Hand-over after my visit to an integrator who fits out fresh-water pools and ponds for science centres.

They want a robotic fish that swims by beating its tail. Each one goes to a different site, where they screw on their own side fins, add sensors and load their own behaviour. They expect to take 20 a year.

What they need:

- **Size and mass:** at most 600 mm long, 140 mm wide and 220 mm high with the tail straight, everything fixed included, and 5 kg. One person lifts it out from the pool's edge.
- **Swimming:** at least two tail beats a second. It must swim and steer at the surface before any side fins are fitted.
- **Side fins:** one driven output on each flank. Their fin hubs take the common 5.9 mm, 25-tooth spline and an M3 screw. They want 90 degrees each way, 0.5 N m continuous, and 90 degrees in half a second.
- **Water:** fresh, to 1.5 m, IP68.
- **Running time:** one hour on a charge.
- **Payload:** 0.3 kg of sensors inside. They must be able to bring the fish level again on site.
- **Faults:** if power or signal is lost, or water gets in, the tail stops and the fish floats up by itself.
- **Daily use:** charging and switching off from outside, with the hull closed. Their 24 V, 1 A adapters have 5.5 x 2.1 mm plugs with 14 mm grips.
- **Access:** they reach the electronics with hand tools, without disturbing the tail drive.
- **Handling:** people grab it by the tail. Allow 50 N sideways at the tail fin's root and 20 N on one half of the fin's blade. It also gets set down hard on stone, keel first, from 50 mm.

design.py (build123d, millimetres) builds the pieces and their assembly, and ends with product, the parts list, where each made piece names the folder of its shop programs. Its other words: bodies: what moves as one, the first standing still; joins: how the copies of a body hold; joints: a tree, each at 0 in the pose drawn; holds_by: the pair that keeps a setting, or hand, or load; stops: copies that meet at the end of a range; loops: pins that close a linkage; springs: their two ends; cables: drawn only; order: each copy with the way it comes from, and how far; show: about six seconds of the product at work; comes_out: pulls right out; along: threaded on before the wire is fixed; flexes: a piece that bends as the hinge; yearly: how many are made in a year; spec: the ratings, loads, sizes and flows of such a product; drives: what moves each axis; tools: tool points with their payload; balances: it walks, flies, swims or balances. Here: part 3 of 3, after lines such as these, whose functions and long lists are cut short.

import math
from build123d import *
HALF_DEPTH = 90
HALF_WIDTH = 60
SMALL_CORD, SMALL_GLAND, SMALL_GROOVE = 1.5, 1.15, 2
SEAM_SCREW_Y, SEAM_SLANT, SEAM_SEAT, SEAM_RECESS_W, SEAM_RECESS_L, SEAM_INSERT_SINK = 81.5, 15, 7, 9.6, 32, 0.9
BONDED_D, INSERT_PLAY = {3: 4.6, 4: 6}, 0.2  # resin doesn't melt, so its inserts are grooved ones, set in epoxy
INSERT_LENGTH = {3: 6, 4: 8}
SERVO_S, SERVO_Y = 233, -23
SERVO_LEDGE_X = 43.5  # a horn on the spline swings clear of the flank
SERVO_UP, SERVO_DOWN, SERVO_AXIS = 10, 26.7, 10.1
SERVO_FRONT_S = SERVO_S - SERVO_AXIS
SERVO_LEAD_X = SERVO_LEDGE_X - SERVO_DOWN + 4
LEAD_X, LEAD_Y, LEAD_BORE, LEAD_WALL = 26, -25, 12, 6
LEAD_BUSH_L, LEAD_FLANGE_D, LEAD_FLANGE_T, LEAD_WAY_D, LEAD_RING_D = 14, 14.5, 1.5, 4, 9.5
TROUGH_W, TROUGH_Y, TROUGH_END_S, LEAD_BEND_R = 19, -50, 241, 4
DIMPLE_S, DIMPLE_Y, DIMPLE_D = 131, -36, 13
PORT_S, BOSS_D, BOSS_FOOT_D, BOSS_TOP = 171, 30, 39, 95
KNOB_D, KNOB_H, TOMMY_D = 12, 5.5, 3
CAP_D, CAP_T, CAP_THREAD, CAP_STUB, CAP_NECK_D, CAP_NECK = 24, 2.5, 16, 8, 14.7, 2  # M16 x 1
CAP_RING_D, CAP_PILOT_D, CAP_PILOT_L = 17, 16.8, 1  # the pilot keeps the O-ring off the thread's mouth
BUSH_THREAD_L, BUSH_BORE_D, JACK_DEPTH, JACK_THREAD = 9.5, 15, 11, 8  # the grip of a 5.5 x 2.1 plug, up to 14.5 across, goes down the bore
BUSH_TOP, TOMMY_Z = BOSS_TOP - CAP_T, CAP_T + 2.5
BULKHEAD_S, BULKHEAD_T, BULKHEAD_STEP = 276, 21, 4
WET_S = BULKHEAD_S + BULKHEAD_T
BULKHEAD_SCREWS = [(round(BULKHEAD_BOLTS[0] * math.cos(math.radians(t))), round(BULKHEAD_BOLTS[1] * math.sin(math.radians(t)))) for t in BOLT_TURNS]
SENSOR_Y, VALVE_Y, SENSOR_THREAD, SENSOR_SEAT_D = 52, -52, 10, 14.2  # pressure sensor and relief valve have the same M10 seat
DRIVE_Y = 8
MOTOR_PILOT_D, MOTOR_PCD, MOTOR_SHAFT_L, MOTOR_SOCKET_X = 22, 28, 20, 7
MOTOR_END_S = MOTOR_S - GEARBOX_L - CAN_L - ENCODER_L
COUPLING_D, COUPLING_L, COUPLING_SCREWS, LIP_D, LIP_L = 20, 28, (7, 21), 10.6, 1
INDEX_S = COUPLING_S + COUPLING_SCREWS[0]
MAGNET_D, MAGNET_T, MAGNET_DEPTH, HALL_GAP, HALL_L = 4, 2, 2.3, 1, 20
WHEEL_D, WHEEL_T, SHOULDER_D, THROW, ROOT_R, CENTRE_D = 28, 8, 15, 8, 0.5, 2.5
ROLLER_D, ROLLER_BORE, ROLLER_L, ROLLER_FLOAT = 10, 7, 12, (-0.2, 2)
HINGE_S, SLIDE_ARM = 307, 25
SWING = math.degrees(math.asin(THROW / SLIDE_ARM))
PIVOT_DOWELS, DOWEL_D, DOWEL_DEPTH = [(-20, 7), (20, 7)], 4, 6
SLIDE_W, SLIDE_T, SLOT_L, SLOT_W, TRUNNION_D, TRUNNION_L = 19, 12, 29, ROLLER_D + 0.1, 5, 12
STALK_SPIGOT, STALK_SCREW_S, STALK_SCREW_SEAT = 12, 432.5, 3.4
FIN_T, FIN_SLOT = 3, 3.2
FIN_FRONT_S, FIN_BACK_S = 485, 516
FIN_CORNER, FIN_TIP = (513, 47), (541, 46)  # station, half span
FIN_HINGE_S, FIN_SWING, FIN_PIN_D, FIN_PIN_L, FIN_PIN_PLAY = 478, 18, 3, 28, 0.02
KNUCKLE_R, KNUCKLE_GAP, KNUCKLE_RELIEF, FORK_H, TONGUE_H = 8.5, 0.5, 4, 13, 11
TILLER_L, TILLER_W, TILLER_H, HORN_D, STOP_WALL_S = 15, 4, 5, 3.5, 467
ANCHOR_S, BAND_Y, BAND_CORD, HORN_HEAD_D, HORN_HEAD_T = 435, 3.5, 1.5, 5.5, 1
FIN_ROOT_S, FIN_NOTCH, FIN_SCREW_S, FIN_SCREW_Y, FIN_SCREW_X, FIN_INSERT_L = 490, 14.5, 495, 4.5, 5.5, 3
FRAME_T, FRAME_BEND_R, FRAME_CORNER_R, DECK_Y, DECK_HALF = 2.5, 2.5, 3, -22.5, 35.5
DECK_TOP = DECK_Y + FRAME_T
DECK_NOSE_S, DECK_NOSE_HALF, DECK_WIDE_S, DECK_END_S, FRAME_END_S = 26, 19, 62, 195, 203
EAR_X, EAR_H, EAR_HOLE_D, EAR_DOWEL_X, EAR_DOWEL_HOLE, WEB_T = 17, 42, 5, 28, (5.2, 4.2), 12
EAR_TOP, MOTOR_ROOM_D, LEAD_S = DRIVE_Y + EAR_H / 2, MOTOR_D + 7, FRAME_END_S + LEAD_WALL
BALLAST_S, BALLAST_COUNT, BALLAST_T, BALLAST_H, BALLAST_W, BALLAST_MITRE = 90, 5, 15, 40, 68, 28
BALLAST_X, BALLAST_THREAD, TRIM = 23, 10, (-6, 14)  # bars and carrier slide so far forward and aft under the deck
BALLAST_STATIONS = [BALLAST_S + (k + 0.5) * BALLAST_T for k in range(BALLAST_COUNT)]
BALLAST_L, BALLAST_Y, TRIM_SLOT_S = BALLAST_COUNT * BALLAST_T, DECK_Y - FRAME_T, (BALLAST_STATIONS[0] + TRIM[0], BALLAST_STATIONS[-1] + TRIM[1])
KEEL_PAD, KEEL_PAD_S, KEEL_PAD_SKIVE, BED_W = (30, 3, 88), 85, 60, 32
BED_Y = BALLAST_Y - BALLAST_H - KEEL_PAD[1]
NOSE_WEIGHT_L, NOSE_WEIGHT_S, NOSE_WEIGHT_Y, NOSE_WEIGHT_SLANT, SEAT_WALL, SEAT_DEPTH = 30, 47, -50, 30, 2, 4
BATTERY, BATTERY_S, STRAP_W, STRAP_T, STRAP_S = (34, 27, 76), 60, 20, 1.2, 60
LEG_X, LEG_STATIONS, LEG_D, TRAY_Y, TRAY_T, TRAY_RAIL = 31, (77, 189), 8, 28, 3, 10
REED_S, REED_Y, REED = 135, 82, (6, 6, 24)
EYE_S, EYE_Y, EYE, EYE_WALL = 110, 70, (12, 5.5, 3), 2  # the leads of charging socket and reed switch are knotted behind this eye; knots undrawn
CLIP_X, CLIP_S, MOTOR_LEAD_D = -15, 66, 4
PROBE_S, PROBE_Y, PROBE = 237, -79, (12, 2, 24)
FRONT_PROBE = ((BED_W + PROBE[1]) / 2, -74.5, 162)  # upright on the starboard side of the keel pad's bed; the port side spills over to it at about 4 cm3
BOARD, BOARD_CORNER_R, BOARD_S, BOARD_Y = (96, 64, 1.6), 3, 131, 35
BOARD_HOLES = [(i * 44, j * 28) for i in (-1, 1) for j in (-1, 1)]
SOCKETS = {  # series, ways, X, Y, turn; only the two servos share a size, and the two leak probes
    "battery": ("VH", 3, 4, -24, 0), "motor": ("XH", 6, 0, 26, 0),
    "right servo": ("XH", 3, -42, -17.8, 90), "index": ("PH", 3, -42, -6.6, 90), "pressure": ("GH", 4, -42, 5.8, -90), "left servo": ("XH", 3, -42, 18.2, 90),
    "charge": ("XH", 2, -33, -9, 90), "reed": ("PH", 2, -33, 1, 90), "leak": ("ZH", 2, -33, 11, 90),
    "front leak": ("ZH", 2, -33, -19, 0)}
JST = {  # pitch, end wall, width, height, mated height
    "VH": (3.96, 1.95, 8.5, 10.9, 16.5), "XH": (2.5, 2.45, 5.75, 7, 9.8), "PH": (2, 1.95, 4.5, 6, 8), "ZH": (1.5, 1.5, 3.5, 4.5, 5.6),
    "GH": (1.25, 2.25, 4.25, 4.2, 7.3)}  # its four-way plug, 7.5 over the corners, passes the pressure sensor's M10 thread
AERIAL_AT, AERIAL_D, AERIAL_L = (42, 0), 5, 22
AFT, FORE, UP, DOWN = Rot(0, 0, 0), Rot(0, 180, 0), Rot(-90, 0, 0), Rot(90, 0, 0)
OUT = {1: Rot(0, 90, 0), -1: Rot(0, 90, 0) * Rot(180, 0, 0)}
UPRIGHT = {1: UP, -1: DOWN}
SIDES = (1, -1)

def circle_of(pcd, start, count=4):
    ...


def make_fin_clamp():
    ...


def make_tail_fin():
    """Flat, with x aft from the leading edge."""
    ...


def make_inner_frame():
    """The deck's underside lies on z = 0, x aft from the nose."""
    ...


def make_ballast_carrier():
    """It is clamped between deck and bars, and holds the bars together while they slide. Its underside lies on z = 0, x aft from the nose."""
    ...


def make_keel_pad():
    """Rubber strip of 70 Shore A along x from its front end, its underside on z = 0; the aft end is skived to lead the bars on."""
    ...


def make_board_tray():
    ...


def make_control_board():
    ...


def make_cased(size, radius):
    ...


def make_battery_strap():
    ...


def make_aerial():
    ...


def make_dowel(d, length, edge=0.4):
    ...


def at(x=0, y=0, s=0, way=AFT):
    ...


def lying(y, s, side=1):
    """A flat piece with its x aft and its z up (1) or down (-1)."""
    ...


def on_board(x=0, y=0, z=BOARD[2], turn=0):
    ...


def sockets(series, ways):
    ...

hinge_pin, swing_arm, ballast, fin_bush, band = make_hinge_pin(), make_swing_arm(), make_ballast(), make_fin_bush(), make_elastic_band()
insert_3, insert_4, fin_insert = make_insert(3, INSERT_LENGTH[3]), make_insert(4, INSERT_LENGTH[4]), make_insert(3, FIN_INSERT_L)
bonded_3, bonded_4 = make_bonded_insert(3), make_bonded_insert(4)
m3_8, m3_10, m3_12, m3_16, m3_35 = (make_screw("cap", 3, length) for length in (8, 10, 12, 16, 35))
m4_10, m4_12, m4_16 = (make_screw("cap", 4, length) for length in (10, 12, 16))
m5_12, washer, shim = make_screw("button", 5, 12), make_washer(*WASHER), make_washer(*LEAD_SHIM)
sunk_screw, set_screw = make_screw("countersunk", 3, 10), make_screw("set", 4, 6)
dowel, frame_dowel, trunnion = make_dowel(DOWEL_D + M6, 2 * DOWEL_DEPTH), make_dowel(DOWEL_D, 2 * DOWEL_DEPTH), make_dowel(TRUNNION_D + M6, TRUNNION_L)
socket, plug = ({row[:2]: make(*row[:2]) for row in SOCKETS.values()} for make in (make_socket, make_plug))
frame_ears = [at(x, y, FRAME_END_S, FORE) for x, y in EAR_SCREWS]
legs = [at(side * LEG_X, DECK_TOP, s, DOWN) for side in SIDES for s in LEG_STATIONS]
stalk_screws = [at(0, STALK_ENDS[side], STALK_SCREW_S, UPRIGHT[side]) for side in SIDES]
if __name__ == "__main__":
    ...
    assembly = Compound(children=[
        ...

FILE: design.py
        *[place * Pos(0, 0, STALK_SCREW_SEAT) * sunk_screw for place in stalk_screws],  # Stalk screw
        at(0, 0.5 - FIN_PIN_L / 2, FIN_HINGE_S, UP) * make_dowel(FIN_PIN_D - FIN_PIN_PLAY, FIN_PIN_L, 0.3),  # Fin pin-1
        at() * make_fin_clamp(),  # Fin clamp-1
        *[at(0, side * TONGUE_H / 2, FIN_HINGE_S, UPRIGHT[side]) * fin_bush for side in SIDES],  # Fin bush
        *[at(FIN_SLOT / 2, side * FIN_SCREW_Y, FIN_SCREW_S, OUT[-1]) * fin_insert for side in SIDES],  # Fin insert
        at(FIN_T / 2, 0, FIN_FRONT_S, Rot(0, -90, 0)) * make_tail_fin(),  # Tail fin-1
        *[at(-FIN_SCREW_X, side * FIN_SCREW_Y, FIN_SCREW_S, OUT[-1]) * sunk_screw for side in SIDES],  # Fin screw
        *[lying(side * BAND_Y, (ANCHOR_S + FIN_HINGE_S - TILLER_L) / 2) * band for side in SIDES],  # Elastic band
        lying(DECK_Y, 0) * make_inner_frame(),  # Inner frame-1
        *[place * bonded_4 for place in frame_ears],  # Frame insert
        *[place * Pos(0, 0, FRAME_T) * m4_10 for place in frame_ears],  # Frame screw
        *[at(side * EAR_DOWEL_X, DRIVE_Y, FRAME_END_S - DOWEL_DEPTH) * frame_dowel for side in SIDES],  # Frame dowel
        lying(BALLAST_Y, 0) * make_ballast_carrier(),  # Ballast carrier-1
        lying(BED_Y, KEEL_PAD_S) * make_keel_pad(),  # Keel pad-1
        *[at(0, BALLAST_Y, s, UP) * ballast for s in BALLAST_STATIONS],  # Ballast
        *[at(side * BALLAST_X, DECK_TOP, s, UP) * m5_12 for s in BALLAST_STATIONS for side in SIDES],  # Ballast screw
        at(0, DECK_TOP + BATTERY[1] / 2, BATTERY_S) * make_cased(BATTERY, 2),  # Battery-1
        at(0, DECK_Y + (BATTERY[1] + FRAME_T) / 2, STRAP_S) * make_battery_strap(),  # Battery strap-1
        at() * make_board_tray(),  # Board tray-1
        *[place * insert_3 for place in (*legs, *(on_board(x, y, 0) for x, y in BOARD_HOLES))],  # Tray insert
        *[place * Pos(0, 0, FRAME_T) * m3_8 for place in legs],  # Tray screw
        on_board(z=0) * make_control_board(),  # Control board-1
        *[on_board(x, y) * m3_8 for x, y in BOARD_HOLES],  # Board screw
        on_board(*AERIAL_AT) * make_aerial(),  # Aerial-1
        *[place * socket["VH", 3] for place in sockets("VH", 3)],  # Battery socket
        *[place * plug["VH", 3] for place in sockets("VH", 3)],  # Battery plug
        *[place * socket["XH", 2] for place in sockets("XH", 2)],  # Two way socket
        *[place * plug["XH", 2] for place in sockets("XH", 2)],  # Two way plug
        *[place * socket["XH", 3] for place in sockets("XH", 3)],  # Three way socket
        *[place * plug["XH", 3] for place in sockets("XH", 3)],  # Three way plug
        *[place * socket["GH", 4] for place in sockets("GH", 4)],  # Four way socket
        *[place * plug["GH", 4] for place in sockets("GH", 4)],  # Four way plug
        *[place * socket["XH", 6] for place in sockets("XH", 6)],  # Six way socket
        *[place * plug["XH", 6] for place in sockets("XH", 6)],  # Six way plug
        *[place * socket["PH", 2] for place in sockets("PH", 2)],  # Small two way socket
        *[place * plug["PH", 2] for place in sockets("PH", 2)],  # Small two way plug
        *[place * socket["PH", 3] for place in sockets("PH", 3)],  # Small three way socket
        *[place * plug["PH", 3] for place in sockets("PH", 3)],  # Small three way plug
        *[place * socket["ZH", 2] for place in sockets("ZH", 2)],  # Fine two way socket
        *[place * plug["ZH", 2] for place in sockets("ZH", 2)],  # Fine two way plug
    ])

def point(x, y, s):
    """A point of the hull frame in the product's frame."""
    return [-s, -x, y + HALF_DEPTH]


def copies(name, count, first=1):
    return [f"{name}-{k}" for k in range(first, first + count)]


def made(name, material, finish):
    return {name: {"folder": name.lower().replace(" ", "_"), "material": material, "finish": finish}}


def unit(name, material, finish, grams, **more):
    return {"bought": name, "material": material, "finish": finish, "grams": grams, **more}


def stainless(name):
    return {"bought": name, "material": "stainless steel 316", "finish": "stainless steel"}


def thread(male, d, pitch, start, end, x=0, y=0):
    return {"male": male, "d": d, "pitch": pitch, "from": [x, y, start], "to": [x, y, end]}


def put(names, way=None, travel=0, **more):
    names = [names] if isinstance(names, str) else names
    return {"put": names, **({"from": way, "travel": travel} if way else {}), **more}


def lead(d, finish, *points):
    """A cable in the dry hull, through points of the hull frame, each with or without a heading."""
    return {"d": d, "finish": finish, "through": [["hull", point(*p[:3]), *([[-p[5], -p[3], p[4]]] if len(p) > 3 else [])] for p in points]}


def into(name, shift=0):
    """Where a core enters its plug on the board, heading down, that far along the row of pins."""
    series, _, x, y, turn = SOCKETS[name]
    across, along = (shift, 0) if turn else (0, shift)
    return across - y, BOARD_Y + BOARD[2] + JST[series][4], BOARD_S - x + along, 0, -1, 0


def wet_loop(side, k):
    """A core of a servo's lead: out under the bridge, down and aft along the trough, back along its floor, and up into the bush."""
    r, out_x, back_x, floor = LEAD_BEND_R, side * (SERVO_LEAD_X + k), side * (LEAD_X + k), TROUGH_Y + 2
    down_s, turn_s, flange_s = LEAD_S + r, TROUGH_END_S - r - 2, LEAD_S + LEAD_FLANGE_T
    return [(side * SERVO_LEAD_X, SERVO_Y + k, SERVO_FRONT_S + 1, 0, 0, -1), (out_x, SERVO_Y, down_s + r, 0, 0, -1), (out_x, SERVO_Y - r, down_s, 0, -1, 0),
            (out_x, floor + 3 * r, down_s, 0, -1, 0), (out_x, floor + 2 * r, down_s + r, 0, 0, 1), (out_x, floor + 2 * r, turn_s, 0, 0, 1),
            (out_x, floor + r, turn_s + r, 0, -1, 0), (out_x, floor, turn_s, 0, 0, -1), (back_x, floor, flange_s + 2 * r, 0, 0, -1),
            (back_x, floor + r, flange_s + r, 0, 1, 0), (back_x, LEAD_Y - r, flange_s + r, 0, 1, 0), (back_x, LEAD_Y, flange_s, 0, 0, -1)]


AHEAD, ASTERN, ABOVE, BELOW, STARBOARD, PORT = [1, 0, 0], [-1, 0, 0], [0, 0, 1], [0, 0, -1], [0, -1, 0], [0, 1, 0]
FLANKS, ENDS = ((1, STARBOARD), (2, PORT)), ((1, ABOVE), (2, BELOW))
SLANTS = [(k, [-math.cos(math.radians(SEAM_SLANT)), 0, side * math.sin(math.radians(SEAM_SLANT))]) for k, side in enumerate(SIDES, 1)]
SEAT_WAY = [-math.sin(math.radians(NOSE_WEIGHT_SLANT)), 0, math.cos(math.radians(NOSE_WEIGHT_SLANT))]
SERVO = "hobby servo standard 60 g, digital, waterproof, 180 deg, 2 N m"
GEAR_MOTOR = "PG36 planetary gear motor 27:1 with two-channel encoder, 12 V 24 W, 170 rpm at 0.75 N m"
BONDED_SEAL = "bonded seal M5, 5.7 x 9 x 1, stainless steel and nitrile"
WHITE, ANODISED = "white paint", "anodised aluminium"
CONNECTORS = {"Battery": ("VH", 3, 1), "Two way": ("XH", 2, 1), "Three way": ("XH", 3, 2), "Four way": ("GH", 4, 1), "Six way": ("XH", 6, 1),
              "Small two way": ("PH", 2, 1), "Small three way": ("PH", 3, 1), "Fine two way": ("ZH", 2, 2)}
PLUG_AMPS, WAY_GRAMS = {"VH": 10, "XH": 3, "PH": 2, "ZH": 1, "GH": 1}, {"VH": 0.4, "XH": 0.2, "PH": 0.08, "ZH": 0.03, "GH": 0.04}
BOARD_SOCKETS = [c for name, (_, _, count) in CONNECTORS.items() for c in copies(f"{name} socket", count)]
BOARD_PLUGS = [c.replace("socket", "plug") for c in BOARD_SOCKETS]

product = {
    "name": "Robotic fish",
    "yearly": 20,
    "pieces": {
        **made("Nose", "resin", WHITE), **made("Front hull", "resin", WHITE), **made("Rear hull", "resin", WHITE),
        **made("Tail cone", "resin", WHITE), **made("Stalk", "resin", WHITE), **made("Fin clamp", "PA12", WHITE),
        **made("Tail skin", "silicone", "white plastic"), **made("Tail support", "PA12", "grey plastic"), **made("Tail fin", "acrylic", "clear"),
        **made("Bulkhead", "acetal (POM)", "black plastic"), **made("Slide", "acetal (POM)", "black plastic"),
        **made("Motor bracket", "aluminium 6061-T6", ANODISED), **made("Pivot frame", "aluminium 6061-T6", ANODISED),
        **made("Swing arm", "aluminium 6061-T6", ANODISED), **made("Arm post", "aluminium 6061-T6", ANODISED),
        **made("Coupling", "aluminium 6061-T6", ANODISED), **made("Drive shaft", "stainless steel 420", "stainless steel"),
        **made("Seal housing", "aluminium 6061-T6", ANODISED), **made("Lead bush", "aluminium 6061-T6", ANODISED),
        **made("Skin ring", "PA12", "grey plastic"), **made("Servo bridge", "PA12", "black plastic"), **made("Flank bush", "stainless steel 316", "stainless steel"),
        **made("Hinge pin", "stainless steel 316", "stainless steel"), **made("Roller", "phosphor bronze", "bronze"),
        **made("Inner frame", "aluminium 5052-H32", "aluminium"), **made("Ballast", "mild steel S235", "zinc steel"),
        **made("Ballast carrier", "aluminium 5052-H32", "aluminium"), **made("Keel pad", "rubber EPDM", "black rubber"), **made("Nose weight", "mild steel S235", "zinc steel"),
        **made("Board tray", "PA12", "grey plastic"), **made("Control board", "FR4", "green plastic"),
        "Port bush": {"folder": "port_bush", "material": "stainless steel 316", "finish": "stainless steel",
                      "threads": [thread(False, CAP_THREAD, 1, -SMALL_GLAND, -BUSH_THREAD_L)]},
        "Port cap": {"folder": "port_cap", "material": "acetal (POM)", "finish": "white plastic", "threads": [thread(True, CAP_THREAD, 1, -CAP_PILOT_L - CAP_NECK, -CAP_STUB)]},
        "Servo case": unit(SERVO, "pa6, glass-filled", "black plastic", 58.8),
        "Servo output": unit(SERVO, "stainless steel", "steel", 1.2),
        "Gear motor": unit(GEAR_MOTOR, "steel and zinc", "steel", 379, threads=[thread(False, 3, 0.5, 0, -7, x, y) for x, y in circle_of(MOTOR_PCD, 45)]),
        "Motor shaft": unit(GEAR_MOTOR, "steel C45", "steel", 11),
        "Motor plug": unit("six-way plug of the motor lead, 3 A", "PA6", "white plastic", 0.5),
        "Lip seal": unit("rotary shaft seal 10 x 22 x 7, type A, nbr, stainless spring", "rubber NBR", "black rubber", 4.6),
        "Dry bearing outer": {"bought": "BEARING 628"}, "Dry bearing inner": {"bought": "BEARING 628"},
        "Wet bearing outer": stainless("BEARING 6901"), "Wet bearing inner": stainless("BEARING 6901"),
        "Hinge bearing outer": stainless("BEARING 686"), "Hinge bearing inner": stainless("BEARING 686"),
        "Fin bush": unit("flanged plain bush 3 x 4.5 x 5, flange 7.5, plastic", "acetal (POM)", "grey plastic", 0.1),
        "Elastic band": unit("elastic band, silicone ring 16 x 1.5, 4 N as stretched", "silicone", "black rubber", 0.15),
        "Hull O-ring": unit("O-ring 120 x 3, NBR 50 Shore A", "rubber NBR", "black rubber", 3.3),
        "Bulkhead O-ring": unit("O-ring 110 x 2.5, NBR 50 Shore A", "rubber NBR", "black rubber", 2.1),
        "Cap O-ring": {"bought": "ORING 17x1.5"}, "Sensor O-ring": {"bought": "ORING 10x1.5"},
        "Housing O-ring": {"bought": "ORING 27x1.5"}, "Lead O-ring": {"bought": "ORING 9.5x1.5"},
        "Flank seal ring": unit(BONDED_SEAL, "stainless steel 316", "stainless steel", 0.16), "Flank seal lip": unit(BONDED_SEAL, "rubber NBR", "black rubber", 0.02),
        "Lead circlip": unit("shaft circlip DIN 471 12 x 1, groove 11.5 x 1.1", "spring steel", "blackened spring steel", 0.5),
        "Lead shim": unit("shim washer DIN 988 12 x 18 x 0.5, A2", "stainless steel", "stainless steel", 0.55),
        "Potting": unit("epoxy potting compound", "epoxy", "black plastic", 0.5),
        "Tail float": unit("two-part polyurethane foaming resin for buoyancy, closed cells, 100 kg/m3", "foam", "yellow plastic", 19),
        "Relief valve": unit("pressure relief valve, M10 bulkhead body, opens at 0.2 bar", "aluminium", "black anodised aluminium", 9,
                             threads=[thread(True, SENSOR_THREAD, 1.5, 0, 1 - BULKHEAD_T)]),
        "Battery": unit("lithium polymer pack 3S 11.1 V 2.2 Ah, 10 A, with protection, balancing and thermistor", "lithium polymer", "blue plastic", 165),
        "Battery strap": unit("hook-and-loop strap 20 x 200", "fabric", "black fabric", 3),
        "Charging socket": {"bought": "JACK 5.5x2.1"},
        "Reed switch": unit("latching reed switch, cased, 30 V 0.5 A", "ABS", "black plastic", 2),
        "Leak probe": unit("leak probe, sponge tip, two leads", "foam", "yellow plastic", 1),
        "Pressure sensor": unit("pressure sensor 2 bar, I2C 3.3 V, M10 bulkhead body", "aluminium", "red anodised aluminium", 10,
                                threads=[thread(True, SENSOR_THREAD, 1.5, 0, 1 - BULKHEAD_T)]),
        "Hall switch": unit("Hall switch, M5 x 0.5 barrel, 3.3 V", "stainless steel", "stainless steel", 3, threads=[thread(True, 5, 0.5, 0, HALL_L)]),
        "Aerial": unit("helical aerial 433 MHz", "copper", "copper", 1),
        **{f"{name} {half}": unit(f"JST {series} {ways}-way keyed {half}, {PLUG_AMPS[series]} A", "PA6", "white plastic", WAY_GRAMS[series] * ways)
           for name, (series, ways, _) in CONNECTORS.items() for half in ("socket", "plug")},
        "Index magnet": {"bought": "MAGNET 4x2"}, "Hall nut": stainless("ISO4035 M5x0.5"), "Socket nut": stainless("ISO4035 M8x1"), "Frame dowel": stainless("ISO2338 4x12"),
        "Dowel": unit("half-length grooved pin 4 x 12, ISO 8745, A4", "stainless steel 316", "stainless steel", 1.2),  # grooves undrawn
        "Roller washer": stainless("ISO7089 M4"), "Seam washer": stainless("ISO7089 M4"), "Trunnion pin": stainless("ISO2338 5x12"), "Fin pin": stainless("ISO2338 3x28"),
        **{f"{name} insert": unit(f"bond-in threaded insert M{d} x {INSERT_LENGTH[d]}, {BONDED_D[d]} across, grooved, A4", "stainless steel 316", "stainless steel", grams,
                                  threads=[thread(False, d, pitch, 0, -INSERT_LENGTH[d])])
           for name, d, pitch, grams in (("Servo", 3, 0.5, 0.4), ("Stalk", 3, 0.5, 0.4), ("Frame", 4, 0.7, 0.9), ("Seam", 4, 0.7, 0.9))},
        "Tray insert": {"bought": "INSERT M3x6"}, "Support insert": {"bought": "INSERT M4x8"}, "Fin insert": {"bought": "INSERT M3x3"},
        **{f"{name} screw": stainless(size) for name, size in {
            "Flank": "ISO7380 M5x12", "Servo": "ISO4762 M3x8", "Bulkhead": "ISO4762 M3x16", "Motor": "ISO4762 M3x10", "Bracket": "ISO4762 M3x16",
            "Set": "ISO4026 M4x6", "Roller": "ISO7380 M4x8", "Pivot": "ISO4762 M4x16", "Arm": "ISO4762 M4x12", "Support": "ISO4762 M4x16", "Cone": "ISO4762 M4x12",
            "Stalk": "ISO10642 M3x10", "Fin": "ISO10642 M3x10", "Frame": "ISO4762 M4x10", "Ballast": "ISO7380 M5x12", "Tray": "ISO4762 M3x8",
            "Board": "ISO4762 M3x8", "Bridge": "ISO4762 M3x35", "Ring": "ISO4762 M3x12", "Seam": "ISO4762 M4x16"}.items()},
    },
    "bodies": {
        "hull": ["Rear hull-1"],
        "crank": ["Motor shaft-1", "Coupling-1", "Index magnet-1", *copies("Set screw", 2), "Drive shaft-1", "Dry bearing inner-1", "Wet bearing inner-1",
                  "Roller washer-1", "Roller screw-1"],
        "roller": ["Roller-1"],
        "tail": [*copies("Swing arm", 2), *copies("Hinge bearing outer", 2), *copies("Trunnion pin", 2), "Arm post-1", *copies("Arm screw", 4),
                 "Tail support-1", *copies("Support screw", 2), *copies("Support insert", 2), "Tail cone-1", *copies("Cone screw", 2), "Tail float-1",
                 "Stalk-1", *copies("Stalk insert", 2), *copies("Stalk screw", 2), "Fin pin-1", *copies("Elastic band", 2)],
        "slide": ["Slide-1"],
        "fin": ["Fin clamp-1", *copies("Fin bush", 2), *copies("Fin insert", 2), "Tail fin-1", *copies("Fin screw", 2)],
        "right spline": ["Servo output-1"],
        "left spline": ["Servo output-2"],
        "cap": ["Port cap-1"],
    },
    "joins": [
        ["Nose-1", "Front hull-1", "glue"], ["Nose weight-1", "Nose-1", "glue"],
        ["Port bush-1", "Front hull-1", "glue"], ["Reed switch-1", "Front hull-1", "glue"], ["Leak probe-1", "Rear hull-1", "glue"],
        *[[c, "Rear hull-1", "glue"] for c in (*copies("Servo insert", 8), *copies("Frame insert", 4), *copies("Frame dowel", 2))],
        *[[c, "Front hull-1", "glue"] for c in (*copies("Seam insert", 2), "Keel pad-1", "Leak probe-2")],
        *[[c, "Stalk-1", "glue"] for c in copies("Stalk insert", 2)], ["Tail float-1", "Tail cone-1", "glue"], ["Index magnet-1", "Coupling-1", "glue"],
        *[[c, "Tail support-1", "press"] for c in copies("Support insert", 2)], *[[c, "Board tray-1", "press"] for c in copies("Tray insert", 8)],
        ["Lip seal-1", "Seal housing-1", "press"], ["Dry bearing outer-1", "Seal housing-1", "press"], ["Wet bearing outer-1", "Pivot frame-1", "press"],
        ["Dry bearing inner-1", "Drive shaft-1", "press"], ["Wet bearing inner-1", "Drive shaft-1", "press"],
        ["Fin pin-1", "Stalk-1", "glue"], ["Motor plug-1", "Gear motor-1", "press"], ["Battery strap-1", "Battery-1", "tie"], ["Battery strap-1", "Inner frame-1", "tie"],
        *[join for k in (1, 2) for join in (
            [f"Dowel-{k}", "Pivot frame-1", "press"], [f"Hinge pin-{k}", "Pivot frame-1", "press"], [f"Hinge bearing inner-{k}", f"Hinge pin-{k}", "press"],
            [f"Hinge bearing outer-{k}", f"Swing arm-{k}", "press"], [f"Trunnion pin-{k}", f"Swing arm-{k}", "press"],
            [f"Fin bush-{k}", "Fin clamp-1", "press"], [f"Fin insert-{k}", "Fin clamp-1", "press"],
            [f"Flank bush-{k}", "Front hull-1", "glue"], [f"Potting-{k}", f"Lead bush-{k}", "glue"], [f"Lead circlip-{k}", f"Lead bush-{k}", "snap"])],
        *[[c, "Control board-1", "solder"] for c in (*BOARD_SOCKETS, "Aerial-1")], *[[p, s, "press"] for p, s in zip(BOARD_PLUGS, BOARD_SOCKETS)],
    ],
    "joints": [
        {"name": "crank", "type": "hinge", "on": "hull", "moves": "crank", "at": point(0, DRIVE_Y, WET_S), "axis": ASTERN},
        # This hinge turns on its two ball bearings, and the skin only bends with it
        {"name": "body hinge", "type": "hinge", "on": "hull", "moves": "tail", "at": point(0, DRIVE_Y, HINGE_S), "axis": ABOVE, "range": [-SWING, SWING], "flexes": "Tail skin-1"},
        {"name": "swivel", "type": "hinge", "on": "tail", "moves": "slide", "at": point(0, DRIVE_Y, HINGE_S + SLIDE_ARM), "axis": ABOVE},
        {"name": "roller float", "type": "slide", "on": "crank", "moves": "roller", "at": point(0, DRIVE_Y + THROW, HINGE_S + SLIDE_ARM), "axis": AHEAD, "range": ROLLER_FLOAT},
        {"name": "fin hinge", "type": "hinge", "on": "tail", "moves": "fin", "at": point(0, 0, FIN_HINGE_S), "axis": ABOVE, "range": [-FIN_SWING, FIN_SWING], "holds_by": "load"},
        # Both splines are bare; the fish swims and steers by its tail, and dives only once fins are screwed to them.
        {"name": "right pectoral", "type": "hinge", "on": "hull", "moves": "right spline", "at": point(SERVO_LEDGE_X + SERVO_UP, SERVO_Y, SERVO_S), "axis": PORT, "range": [-90, 90]},
        {"name": "left pectoral", "type": "hinge", "on": "hull", "moves": "left spline", "at": point(-SERVO_LEDGE_X - SERVO_UP, SERVO_Y, SERVO_S), "axis": PORT, "range": [-90, 90]},
        {"name": "port cap", "type": "screw", "on": "hull", "moves": "cap", "at": point(0, BUSH_TOP, PORT_S), "axis": ABOVE, "pitch": 1, "range": [0, 360 * CAP_STUB],
         "comes_out": True, "holds_by": ["Cap O-ring-1", "Port cap-1"]},
    ],
    # The roller turns on its pin and bears on the slot along a line, which keeps the slide square
    "loops": [{"between": ["slide", "roller"], "type": "slot", "at": point(0, DRIVE_Y + THROW, HINGE_S + SLIDE_ARM + side * SLIDE_T / 3), "axis": ASTERN, "along": ABOVE}
              for side in SIDES],
    "stops": [{"joint": "fin hinge", "at": side * FIN_SWING, "between": ["Fin clamp-1", "Stalk-1"]} for side in SIDES],
    "springs": [{"copy": f"Elastic band-{k}", "from": ["tail", point(0, side * BAND_Y, ANCHOR_S)], "to": ["fin", point(0, side * BAND_Y, FIN_HINGE_S - TILLER_L)]}
                for k, side in enumerate(SIDES, 1)],
    "drives": [
        {"joint": "crank", "by": ["Gear motor-1", "Motor shaft-1"], "rated": 0.75, "peak": 1.1, "speed": 960},
        {"joint": "right pectoral", "by": ["Servo case-1", "Servo output-1"], "rated": 0.6, "peak": 1.8, "speed": 330},
        {"joint": "left pectoral", "by": ["Servo case-2", "Servo output-2"], "rated": 0.6, "peak": 1.8, "speed": 330},
    ],
    # A payload takes the place of as much ballast.
    "tools": [{"on": "Inner frame-1", "at": point(0, DECK_Y, DIMPLE_S), "payload_kg": 0.3}],
    "balances": True,
    # Rails: VBAT, 11.1 V from the pack, fused at 10 A and switched by a transistor that the reed switch holds on (the stop: a magnet swiped over the back).
    # Two step-down converters hang on it: 6 V 5 A for the servos alone, and 3.3 V 2 A for controller, radio, inertial unit, encoder and sensors, which the adapter feeds too.
    # Tail motor (2 A, limited to 2.9 A) and its encoder: H-bridge and timer inputs, by the six-way lead. Servos (2.5 A each at stall): 6 V rail and timer outputs,
    # by their flat leads through the lead bushes. Pressure sensor: I2C, by the four-way lead. Hall switch: an input, by its three-way lead. Leak probes: an analogue input each, by their pairs.
    # Charging socket: 18 to 24 V, 1 A, from any adapter, to the board's charger (1 A up to 12.6 V, with a timer), which reads the pack's thermistor by the third battery lead.
    # The leads of charging socket and reed switch hang in loops; these and the front leak probe's are unplugged with the front hull drawn 50 forward.
    # The leads of motor and sensors are sheathed cables of three to six cores, each drawn as one
    "cables": [
        *[lead(d, colour, (8, y, BATTERY_S + BATTERY[2] / 2, 0, 0, 1), (20, y, 116 + k, 1, 0, 0), (36, 16, 116 + k, 0.2, 1, 0), (37.5, 33, 116 + k, 0, 1, 0), (31.5, 53, 116 + k, 0, 1, 0),
               (27.7, 60, 121.5 + k, -0.55, 0, 0.83), into("battery", k)) for d, colour, y, k in ((2.2, "red plastic", -8, 4), (2.2, "black plastic", -4, 0), (1.3, "yellow plastic", 0, -4))],
        lead(MOTOR_LEAD_D, "black plastic", (-MOTOR_SOCKET_X, DRIVE_Y, MOTOR_END_S - 7, 0, 0, -1), (-12, 12, 98, 0, 0, -1), (-13, 12, 81, 0, 0, -1), (CLIP_X, TRAY_Y - 1, CLIP_S, 0, 1, 0),
             (CLIP_X, TRAY_Y + TRAY_T + 1, CLIP_S, 0, 1, 0), (-19, 51, 83, -0.2, 0.3, 1), (-24, 60, 116, 0, 0, 1), into("motor")),
        *[lead(1.2, colour, *wet_loop(side, k), (side * (LEAD_X + k), LEAD_Y, LEAD_S + LEAD_FLANGE_T - LEAD_BUSH_L, 0, 0, -1),
               (side * (LEAD_X + 5.5), LEAD_Y - 3, 191 + k, side, 0, 0), (side * 42, -17, 191 + k, 0, 1, 0), (side * 42, 27, 191 + k, 0, 1, 0),
               (side * 34, 44, 191 + k, -0.6 * side, 0.8, 0), (side * (23 - k), 54, 184 + k, -0.6 * side, 0.2, -1), into(name, -2 * side * k))
          for side, name in ((1, "right servo"), (-1, "left servo")) for colour, k in (("brown plastic", -1.25 * side), ("red plastic", 0), ("orange plastic", 1.25 * side))],
        lead(2, "grey plastic", (0, SENSOR_Y, BULKHEAD_S - 4, 0, 0, -1), (-7, 54, 245, 0, 0, -1), (-6, 57, 186, 0, 0, -1), into("pressure")),
        lead(2, "grey plastic", (0, DRIVE_Y + COUPLING_D / 2 + HALL_GAP + HALL_L, INDEX_S, 0, 1, 0), (3, 48, 247, 0, 0, -1), (6.6, 57, 186, 0, 0, -1), into("index")),
        *[lead(1, "yellow plastic", (k, PROBE_Y + 1, PROBE_S - PROBE[2] / 2, 0, 0, -1), (k - 3, -66, 206, -0.3, 0.4, -1), (-14, -61, 196.5 - k, -1, 0.5, 0), (-33, -45, 196.5 - k, -0.6, 0.8, 0),
               (-42, -20, 196.5 - k, 0, 1, 0), (-42, 27, 196.5 - k, 0, 1, 0), (-30, 50, 196.5 - k, 0.7, 0.7, 0), (k - 14, 60, 180, 0.2, 0, -1), into("leak", k)) for k in (-0.75, 0.75)],
        *[lead(1, "yellow plastic", (FRONT_PROBE[0], FRONT_PROBE[1] + k, FRONT_PROBE[2] - PROBE[2] / 2, 0, 0, -1), (22.5, -69, 142 + k, 0.7, 0.7, 0), (43.5, -46, 147 + k, 0.4, 0.9, 0.1),
               (47, -5, 152 + k, 0, 1, 0.1), (46, 30, 157 + k, 0, 1, 0.1), (28, 58, 163 + k, -1, 0, 0), into("front leak", k)) for k in (-0.75, 0.75)],
        *[lead(1.3, colour, (k, BUSH_TOP - JACK_DEPTH - 13, PORT_S, 0, -1, 0), (k + 3, 60.5, 164, 0, 0, -1), (k + 3, EYE_Y, EYE_S + 3, 0, 0, -1), (k + 4, 67, 94, 0, -0.3, -1),
               (13, 62, 85 + k, 1, 0, 0), (22 - k, 58, 94, 0, 0, 1), (12 - k, 55, 152, 0, 0, 1), into("charge", -k)) for colour, k in (("red plastic", -1.2), ("black plastic", 1.2))],
        *[lead(1.2, "white plastic", (k, REED_Y - REED[1] / 2, REED_S - REED[2] / 2, 0, 0, -1), (k - 3, EYE_Y, EYE_S + 2, 0, 0, -1), (k - 3, 67, 92, 0, -0.3, -1),
               (-10, 64, 85 - k, -1, 0, 0), (-17 - k, 62, 92, 0, 0, 1), (-3 - k, 55, 152, 0, 0, 1), into("reed", -k)) for k in (-1, 1)],
    ],
    # The roller's washer is clamped on the crank pin's end, clear of the roller.
    # All O-rings and the lip seal go on with silicone grease. The shaft is pressed in with the wet bearing's inner ring backed by a tube;
    # the seal then rides up the shaft's ramp, and the dry bearing is pressed on by both rings.
    # Each servo lies beside its open pocket while its bush is pressed home; it then goes in with its bridge astride the lead, whose loop is tucked into the trough.
    # The port bush is bonded in with its air holes athwartships and free of glue; the hull is tested through them at 0.2 bar of vacuum.
    # The head goes on with the port open, and the seam screws are tightened to 0.4 N m.
    # The bracket's screws are tightened after the motor's set screw; the three leads of the front hull are plugged in as it goes on
    "order": [
        {"group": "drive unit", "steps": [
            put("Bulkhead-1"),
            {"group": "pivot", "steps": [
                put("Pivot frame-1"), put(["Wet bearing outer-1", "Wet bearing inner-1"], ASTERN, 15), put(copies("Dowel", 2), AHEAD, 15),
                *[put(f"Hinge pin-{k}", way, 15) for k, way in ENDS], put("Drive shaft-1", ASTERN, 60)]},
            put("@pivot", ASTERN, 40), put(copies("Pivot screw", 4), ASTERN, 50),
            {"group": "seal", "steps": [put("Seal housing-1"), put("Lip seal-1", AHEAD, 25), put("Housing O-ring-1", ASTERN, 20)]},
            put("@seal", AHEAD, 45), put(["Dry bearing outer-1", "Dry bearing inner-1"], AHEAD, 25),
            put("Roller-1", ASTERN, 15), put("Roller washer-1", ASTERN, 10), put("Roller screw-1", ASTERN, 15),
            {"group": "index", "steps": [put("Coupling-1"), put("Index magnet-1", ABOVE, 10)]},
            put("@index", AHEAD, 20), put("Set screw-2", BELOW, 80),
            {"group": "motor", "steps": [put(["Gear motor-1", "Motor shaft-1"]), put("Motor bracket-1", ASTERN, 30), put(copies("Motor screw", 4), ASTERN, 45)]},
            put("@motor", AHEAD, 40), put(copies("Bracket screw", 4), AHEAD, 150), put("Set screw-1", BELOW, 80),
            put("Hall switch-1", ABOVE, 60), put("Hall nut-1", ABOVE, 60), put("Slide-1", ASTERN, 25), put("Arm post-1", ASTERN, 20),
            *[step for k, way in ENDS for step in (
                {"group": f"arm {k}", "steps": [put(f"Swing arm-{k}"), put([f"Hinge bearing outer-{k}", f"Hinge bearing inner-{k}"], [0, 0, -way[2]], 15),
                                                put(f"Trunnion pin-{k}", [0, 0, -way[2]], 15)]},
                put(f"@arm {k}", path=[[0, 0, 9 * way[2]], [-70, 0, 0]]), put(copies("Arm screw", 2, 2 * k - 1), way, 60))],
            put(copies("Sensor O-ring", 2), ASTERN, 70), put(["Pressure sensor-1", "Relief valve-1"], ASTERN, 95), put("Bulkhead O-ring-1", AHEAD, 20)]},
        put("Rear hull-1"), put([*copies("Frame insert", 4), *copies("Frame dowel", 2)], AHEAD, 45), put("Leak probe-1", path=[[0, 0, 16], [80, 0, 0]]),
        *[put([*copies("Servo insert", 2, 2 * k - 1), *copies("Servo insert", 2, 2 * k + 3)], way, 55) for k, way in FLANKS],
        put("@drive unit", ASTERN, 170), put(copies("Bulkhead screw", len(BULKHEAD_SCREWS)), AHEAD, 160),
        put("Skin ring-1", ASTERN, 75),
        {"group": "ribs", "steps": [put("Tail support-1"), put(copies("Support insert", 2), ASTERN, 15)]},
        put("@ribs", ASTERN, 50), put(copies("Support screw", 2), ASTERN, 35), put("Tail skin-1", ASTERN, 90), put(copies("Ring screw", 4), ASTERN, 90),
        {"group": "float", "steps": [put("Tail cone-1"), put("Tail float-1", in_place="poured")]},
        put("@float", ASTERN, 15), put(copies("Cone screw", 2), ASTERN, 80),
        {"group": "fin unit", "steps": [
            put("Stalk-1"), *[put(f"Stalk insert-{k}", way, 15) for k, way in ENDS],
            {"group": "fin blade", "steps": [put("Fin clamp-1"), *[put(f"Fin bush-{k}", way, 20) for k, way in ENDS], put(copies("Fin insert", 2), PORT, 20),
                                             put("Tail fin-1", ASTERN, 25), put(copies("Fin screw", 2), PORT, 20)]},
            put("@fin blade", ASTERN, 35), put("Fin pin-1", ABOVE, 65), put(copies("Elastic band", 2), in_place="threaded")]},
        put("@fin unit", ASTERN, 20), *[put(f"Stalk screw-{k}", way, 70) for k, way in ENDS],
        *[step for k, way in FLANKS for step in (
            {"group": f"lead {k}", "steps": [put(f"Lead bush-{k}"), put(f"Potting-{k}", in_place="poured"), put(f"Lead O-ring-{k}", AHEAD, 15)]},
            put(f"@lead {k}", path=[[-22, 0, 0], [0, 50 * way[1], 0]]), put(f"Lead shim-{k}", AHEAD, 35), put(f"Lead circlip-{k}", AHEAD, 35),
            {"group": f"servo {k}", "steps": [put([f"Servo case-{k}", f"Servo output-{k}"]), put(f"Servo bridge-{k}", [0, -way[1], 0], 30)]},
            put(f"@servo {k}", way, 50), put([*copies("Servo screw", 2, 2 * k - 1), *copies("Bridge screw", 2, 2 * k - 1)], way, 55))],
        {"group": "chassis", "steps": [
            put("Inner frame-1"), put("Ballast carrier-1", BELOW, 30),
            *[step for k in range(1, BALLAST_COUNT + 1) for step in (put(f"Ballast-{k}", BELOW, 30), put(copies("Ballast screw", 2, 2 * k - 1), ABOVE, 55))],
            put("Battery-1", ABOVE, 30), put("Battery strap-1", in_place="tied"),
            {"group": "tray", "steps": [put("Board tray-1"), put(copies("Tray insert", 4), BELOW, 15), put(copies("Tray insert", 4, 5), ABOVE, 15)]},
            put("@tray", ABOVE, 60), put(copies("Tray screw", 4), BELOW, 55),
            {"group": "board", "steps": [put("Control board-1"), put([*BOARD_SOCKETS, "Aerial-1"], ABOVE, 10)]},
            put("@board", ABOVE, 15), put(copies("Board screw", 4), ABOVE, 35)]},
        put("Motor plug-1", AHEAD, 15), put("@chassis", AHEAD, 80), put(copies("Frame screw", 4), AHEAD, 180), put(BOARD_PLUGS, ABOVE, 55),
        put("Hull O-ring-1", AHEAD, 20),
        {"group": "head", "steps": [
            put("Front hull-1"), *[put(f"Seam insert-{k}", way, 15) for k, way in SLANTS], put("Keel pad-1", path=[[0, 0, 5], [-120, 0, 0]]),
            {"group": "port", "steps": [put("Port bush-1"), put("Charging socket-1", ABOVE, 30), put("Socket nut-1", BELOW, 15)]},
            put("@port", ABOVE, 35), *[put(f"Flank bush-{k}", way, 20) for k, way in FLANKS], put("Reed switch-1", path=[[0, 0, -20], [-80, 0, 0]]),
            put("Leak probe-2", path=[[0, -2, 16], [-80, 0, 0]]),
            {"group": "nose", "steps": [put("Nose-1"), put("Nose weight-1", SEAT_WAY, 70)]}, put("@nose", AHEAD, 15)]},
        put("@head", AHEAD, 180),
        *[step for k, way in SLANTS for step in (put(f"Seam washer-{k}", way, 35), put(f"Seam screw-{k}", way, 50))],
        *[step for k, way in FLANKS for step in (put([f"Flank seal ring-{k}", f"Flank seal lip-{k}"], way, 20), put(f"Flank screw-{k}", way, 30))],
        put("Cap O-ring-1", ABOVE, 10), put("Port cap-1", ABOVE, 20),
    ],
    "show": [
        *[{"move": {"crank": 90 * k, "fin hinge": (15, 0, -15, 0)[k % 4], "right pectoral": angle, "left pectoral": angle}, "seconds": 0.3, "steady": True}
          for k, angle in enumerate((10, 20, 30, 45, 45, 30, 15, 0, -15, -30, -45, -45, -20, 10, 50, 90), 1)],
        *[{"move": {"crank": 1440 + turn, "fin hinge": lag, "right pectoral": angle, "left pectoral": 0}, "seconds": 0.35}
          for turn, lag, angle in ((80, 12, 90), (15, -12, 90), (80, 12, 45), (0, 0, 0))],
    ],
    # It is rated for 1.5 m of fresh water; skin and stalk flood and drain by their holes at keel and crown with the fish level.
    "spec": {"size": [FIN_TIP[0], 2 * HALF_WIDTH, HALF_DEPTH + BOSS_TOP + KNOB_H], "grams": 4300, "volts": 11.1, "ip": 68, "run_hours": 1,
             "loads": [{"joint": "crank", "newton_metres": 1.1}, {"in": "Rear hull-1", "bar": 0.2},
                       {"on": "Stalk-1", "newtons": 50, "way": PORT, "at": point(0, 0, FIN_HINGE_S)},
                       {"on": "Tail fin-1", "newtons": 20, "way": PORT, "at": point(0, FIN_CORNER[1] / 2, FIN_CORNER[0])}]},
}
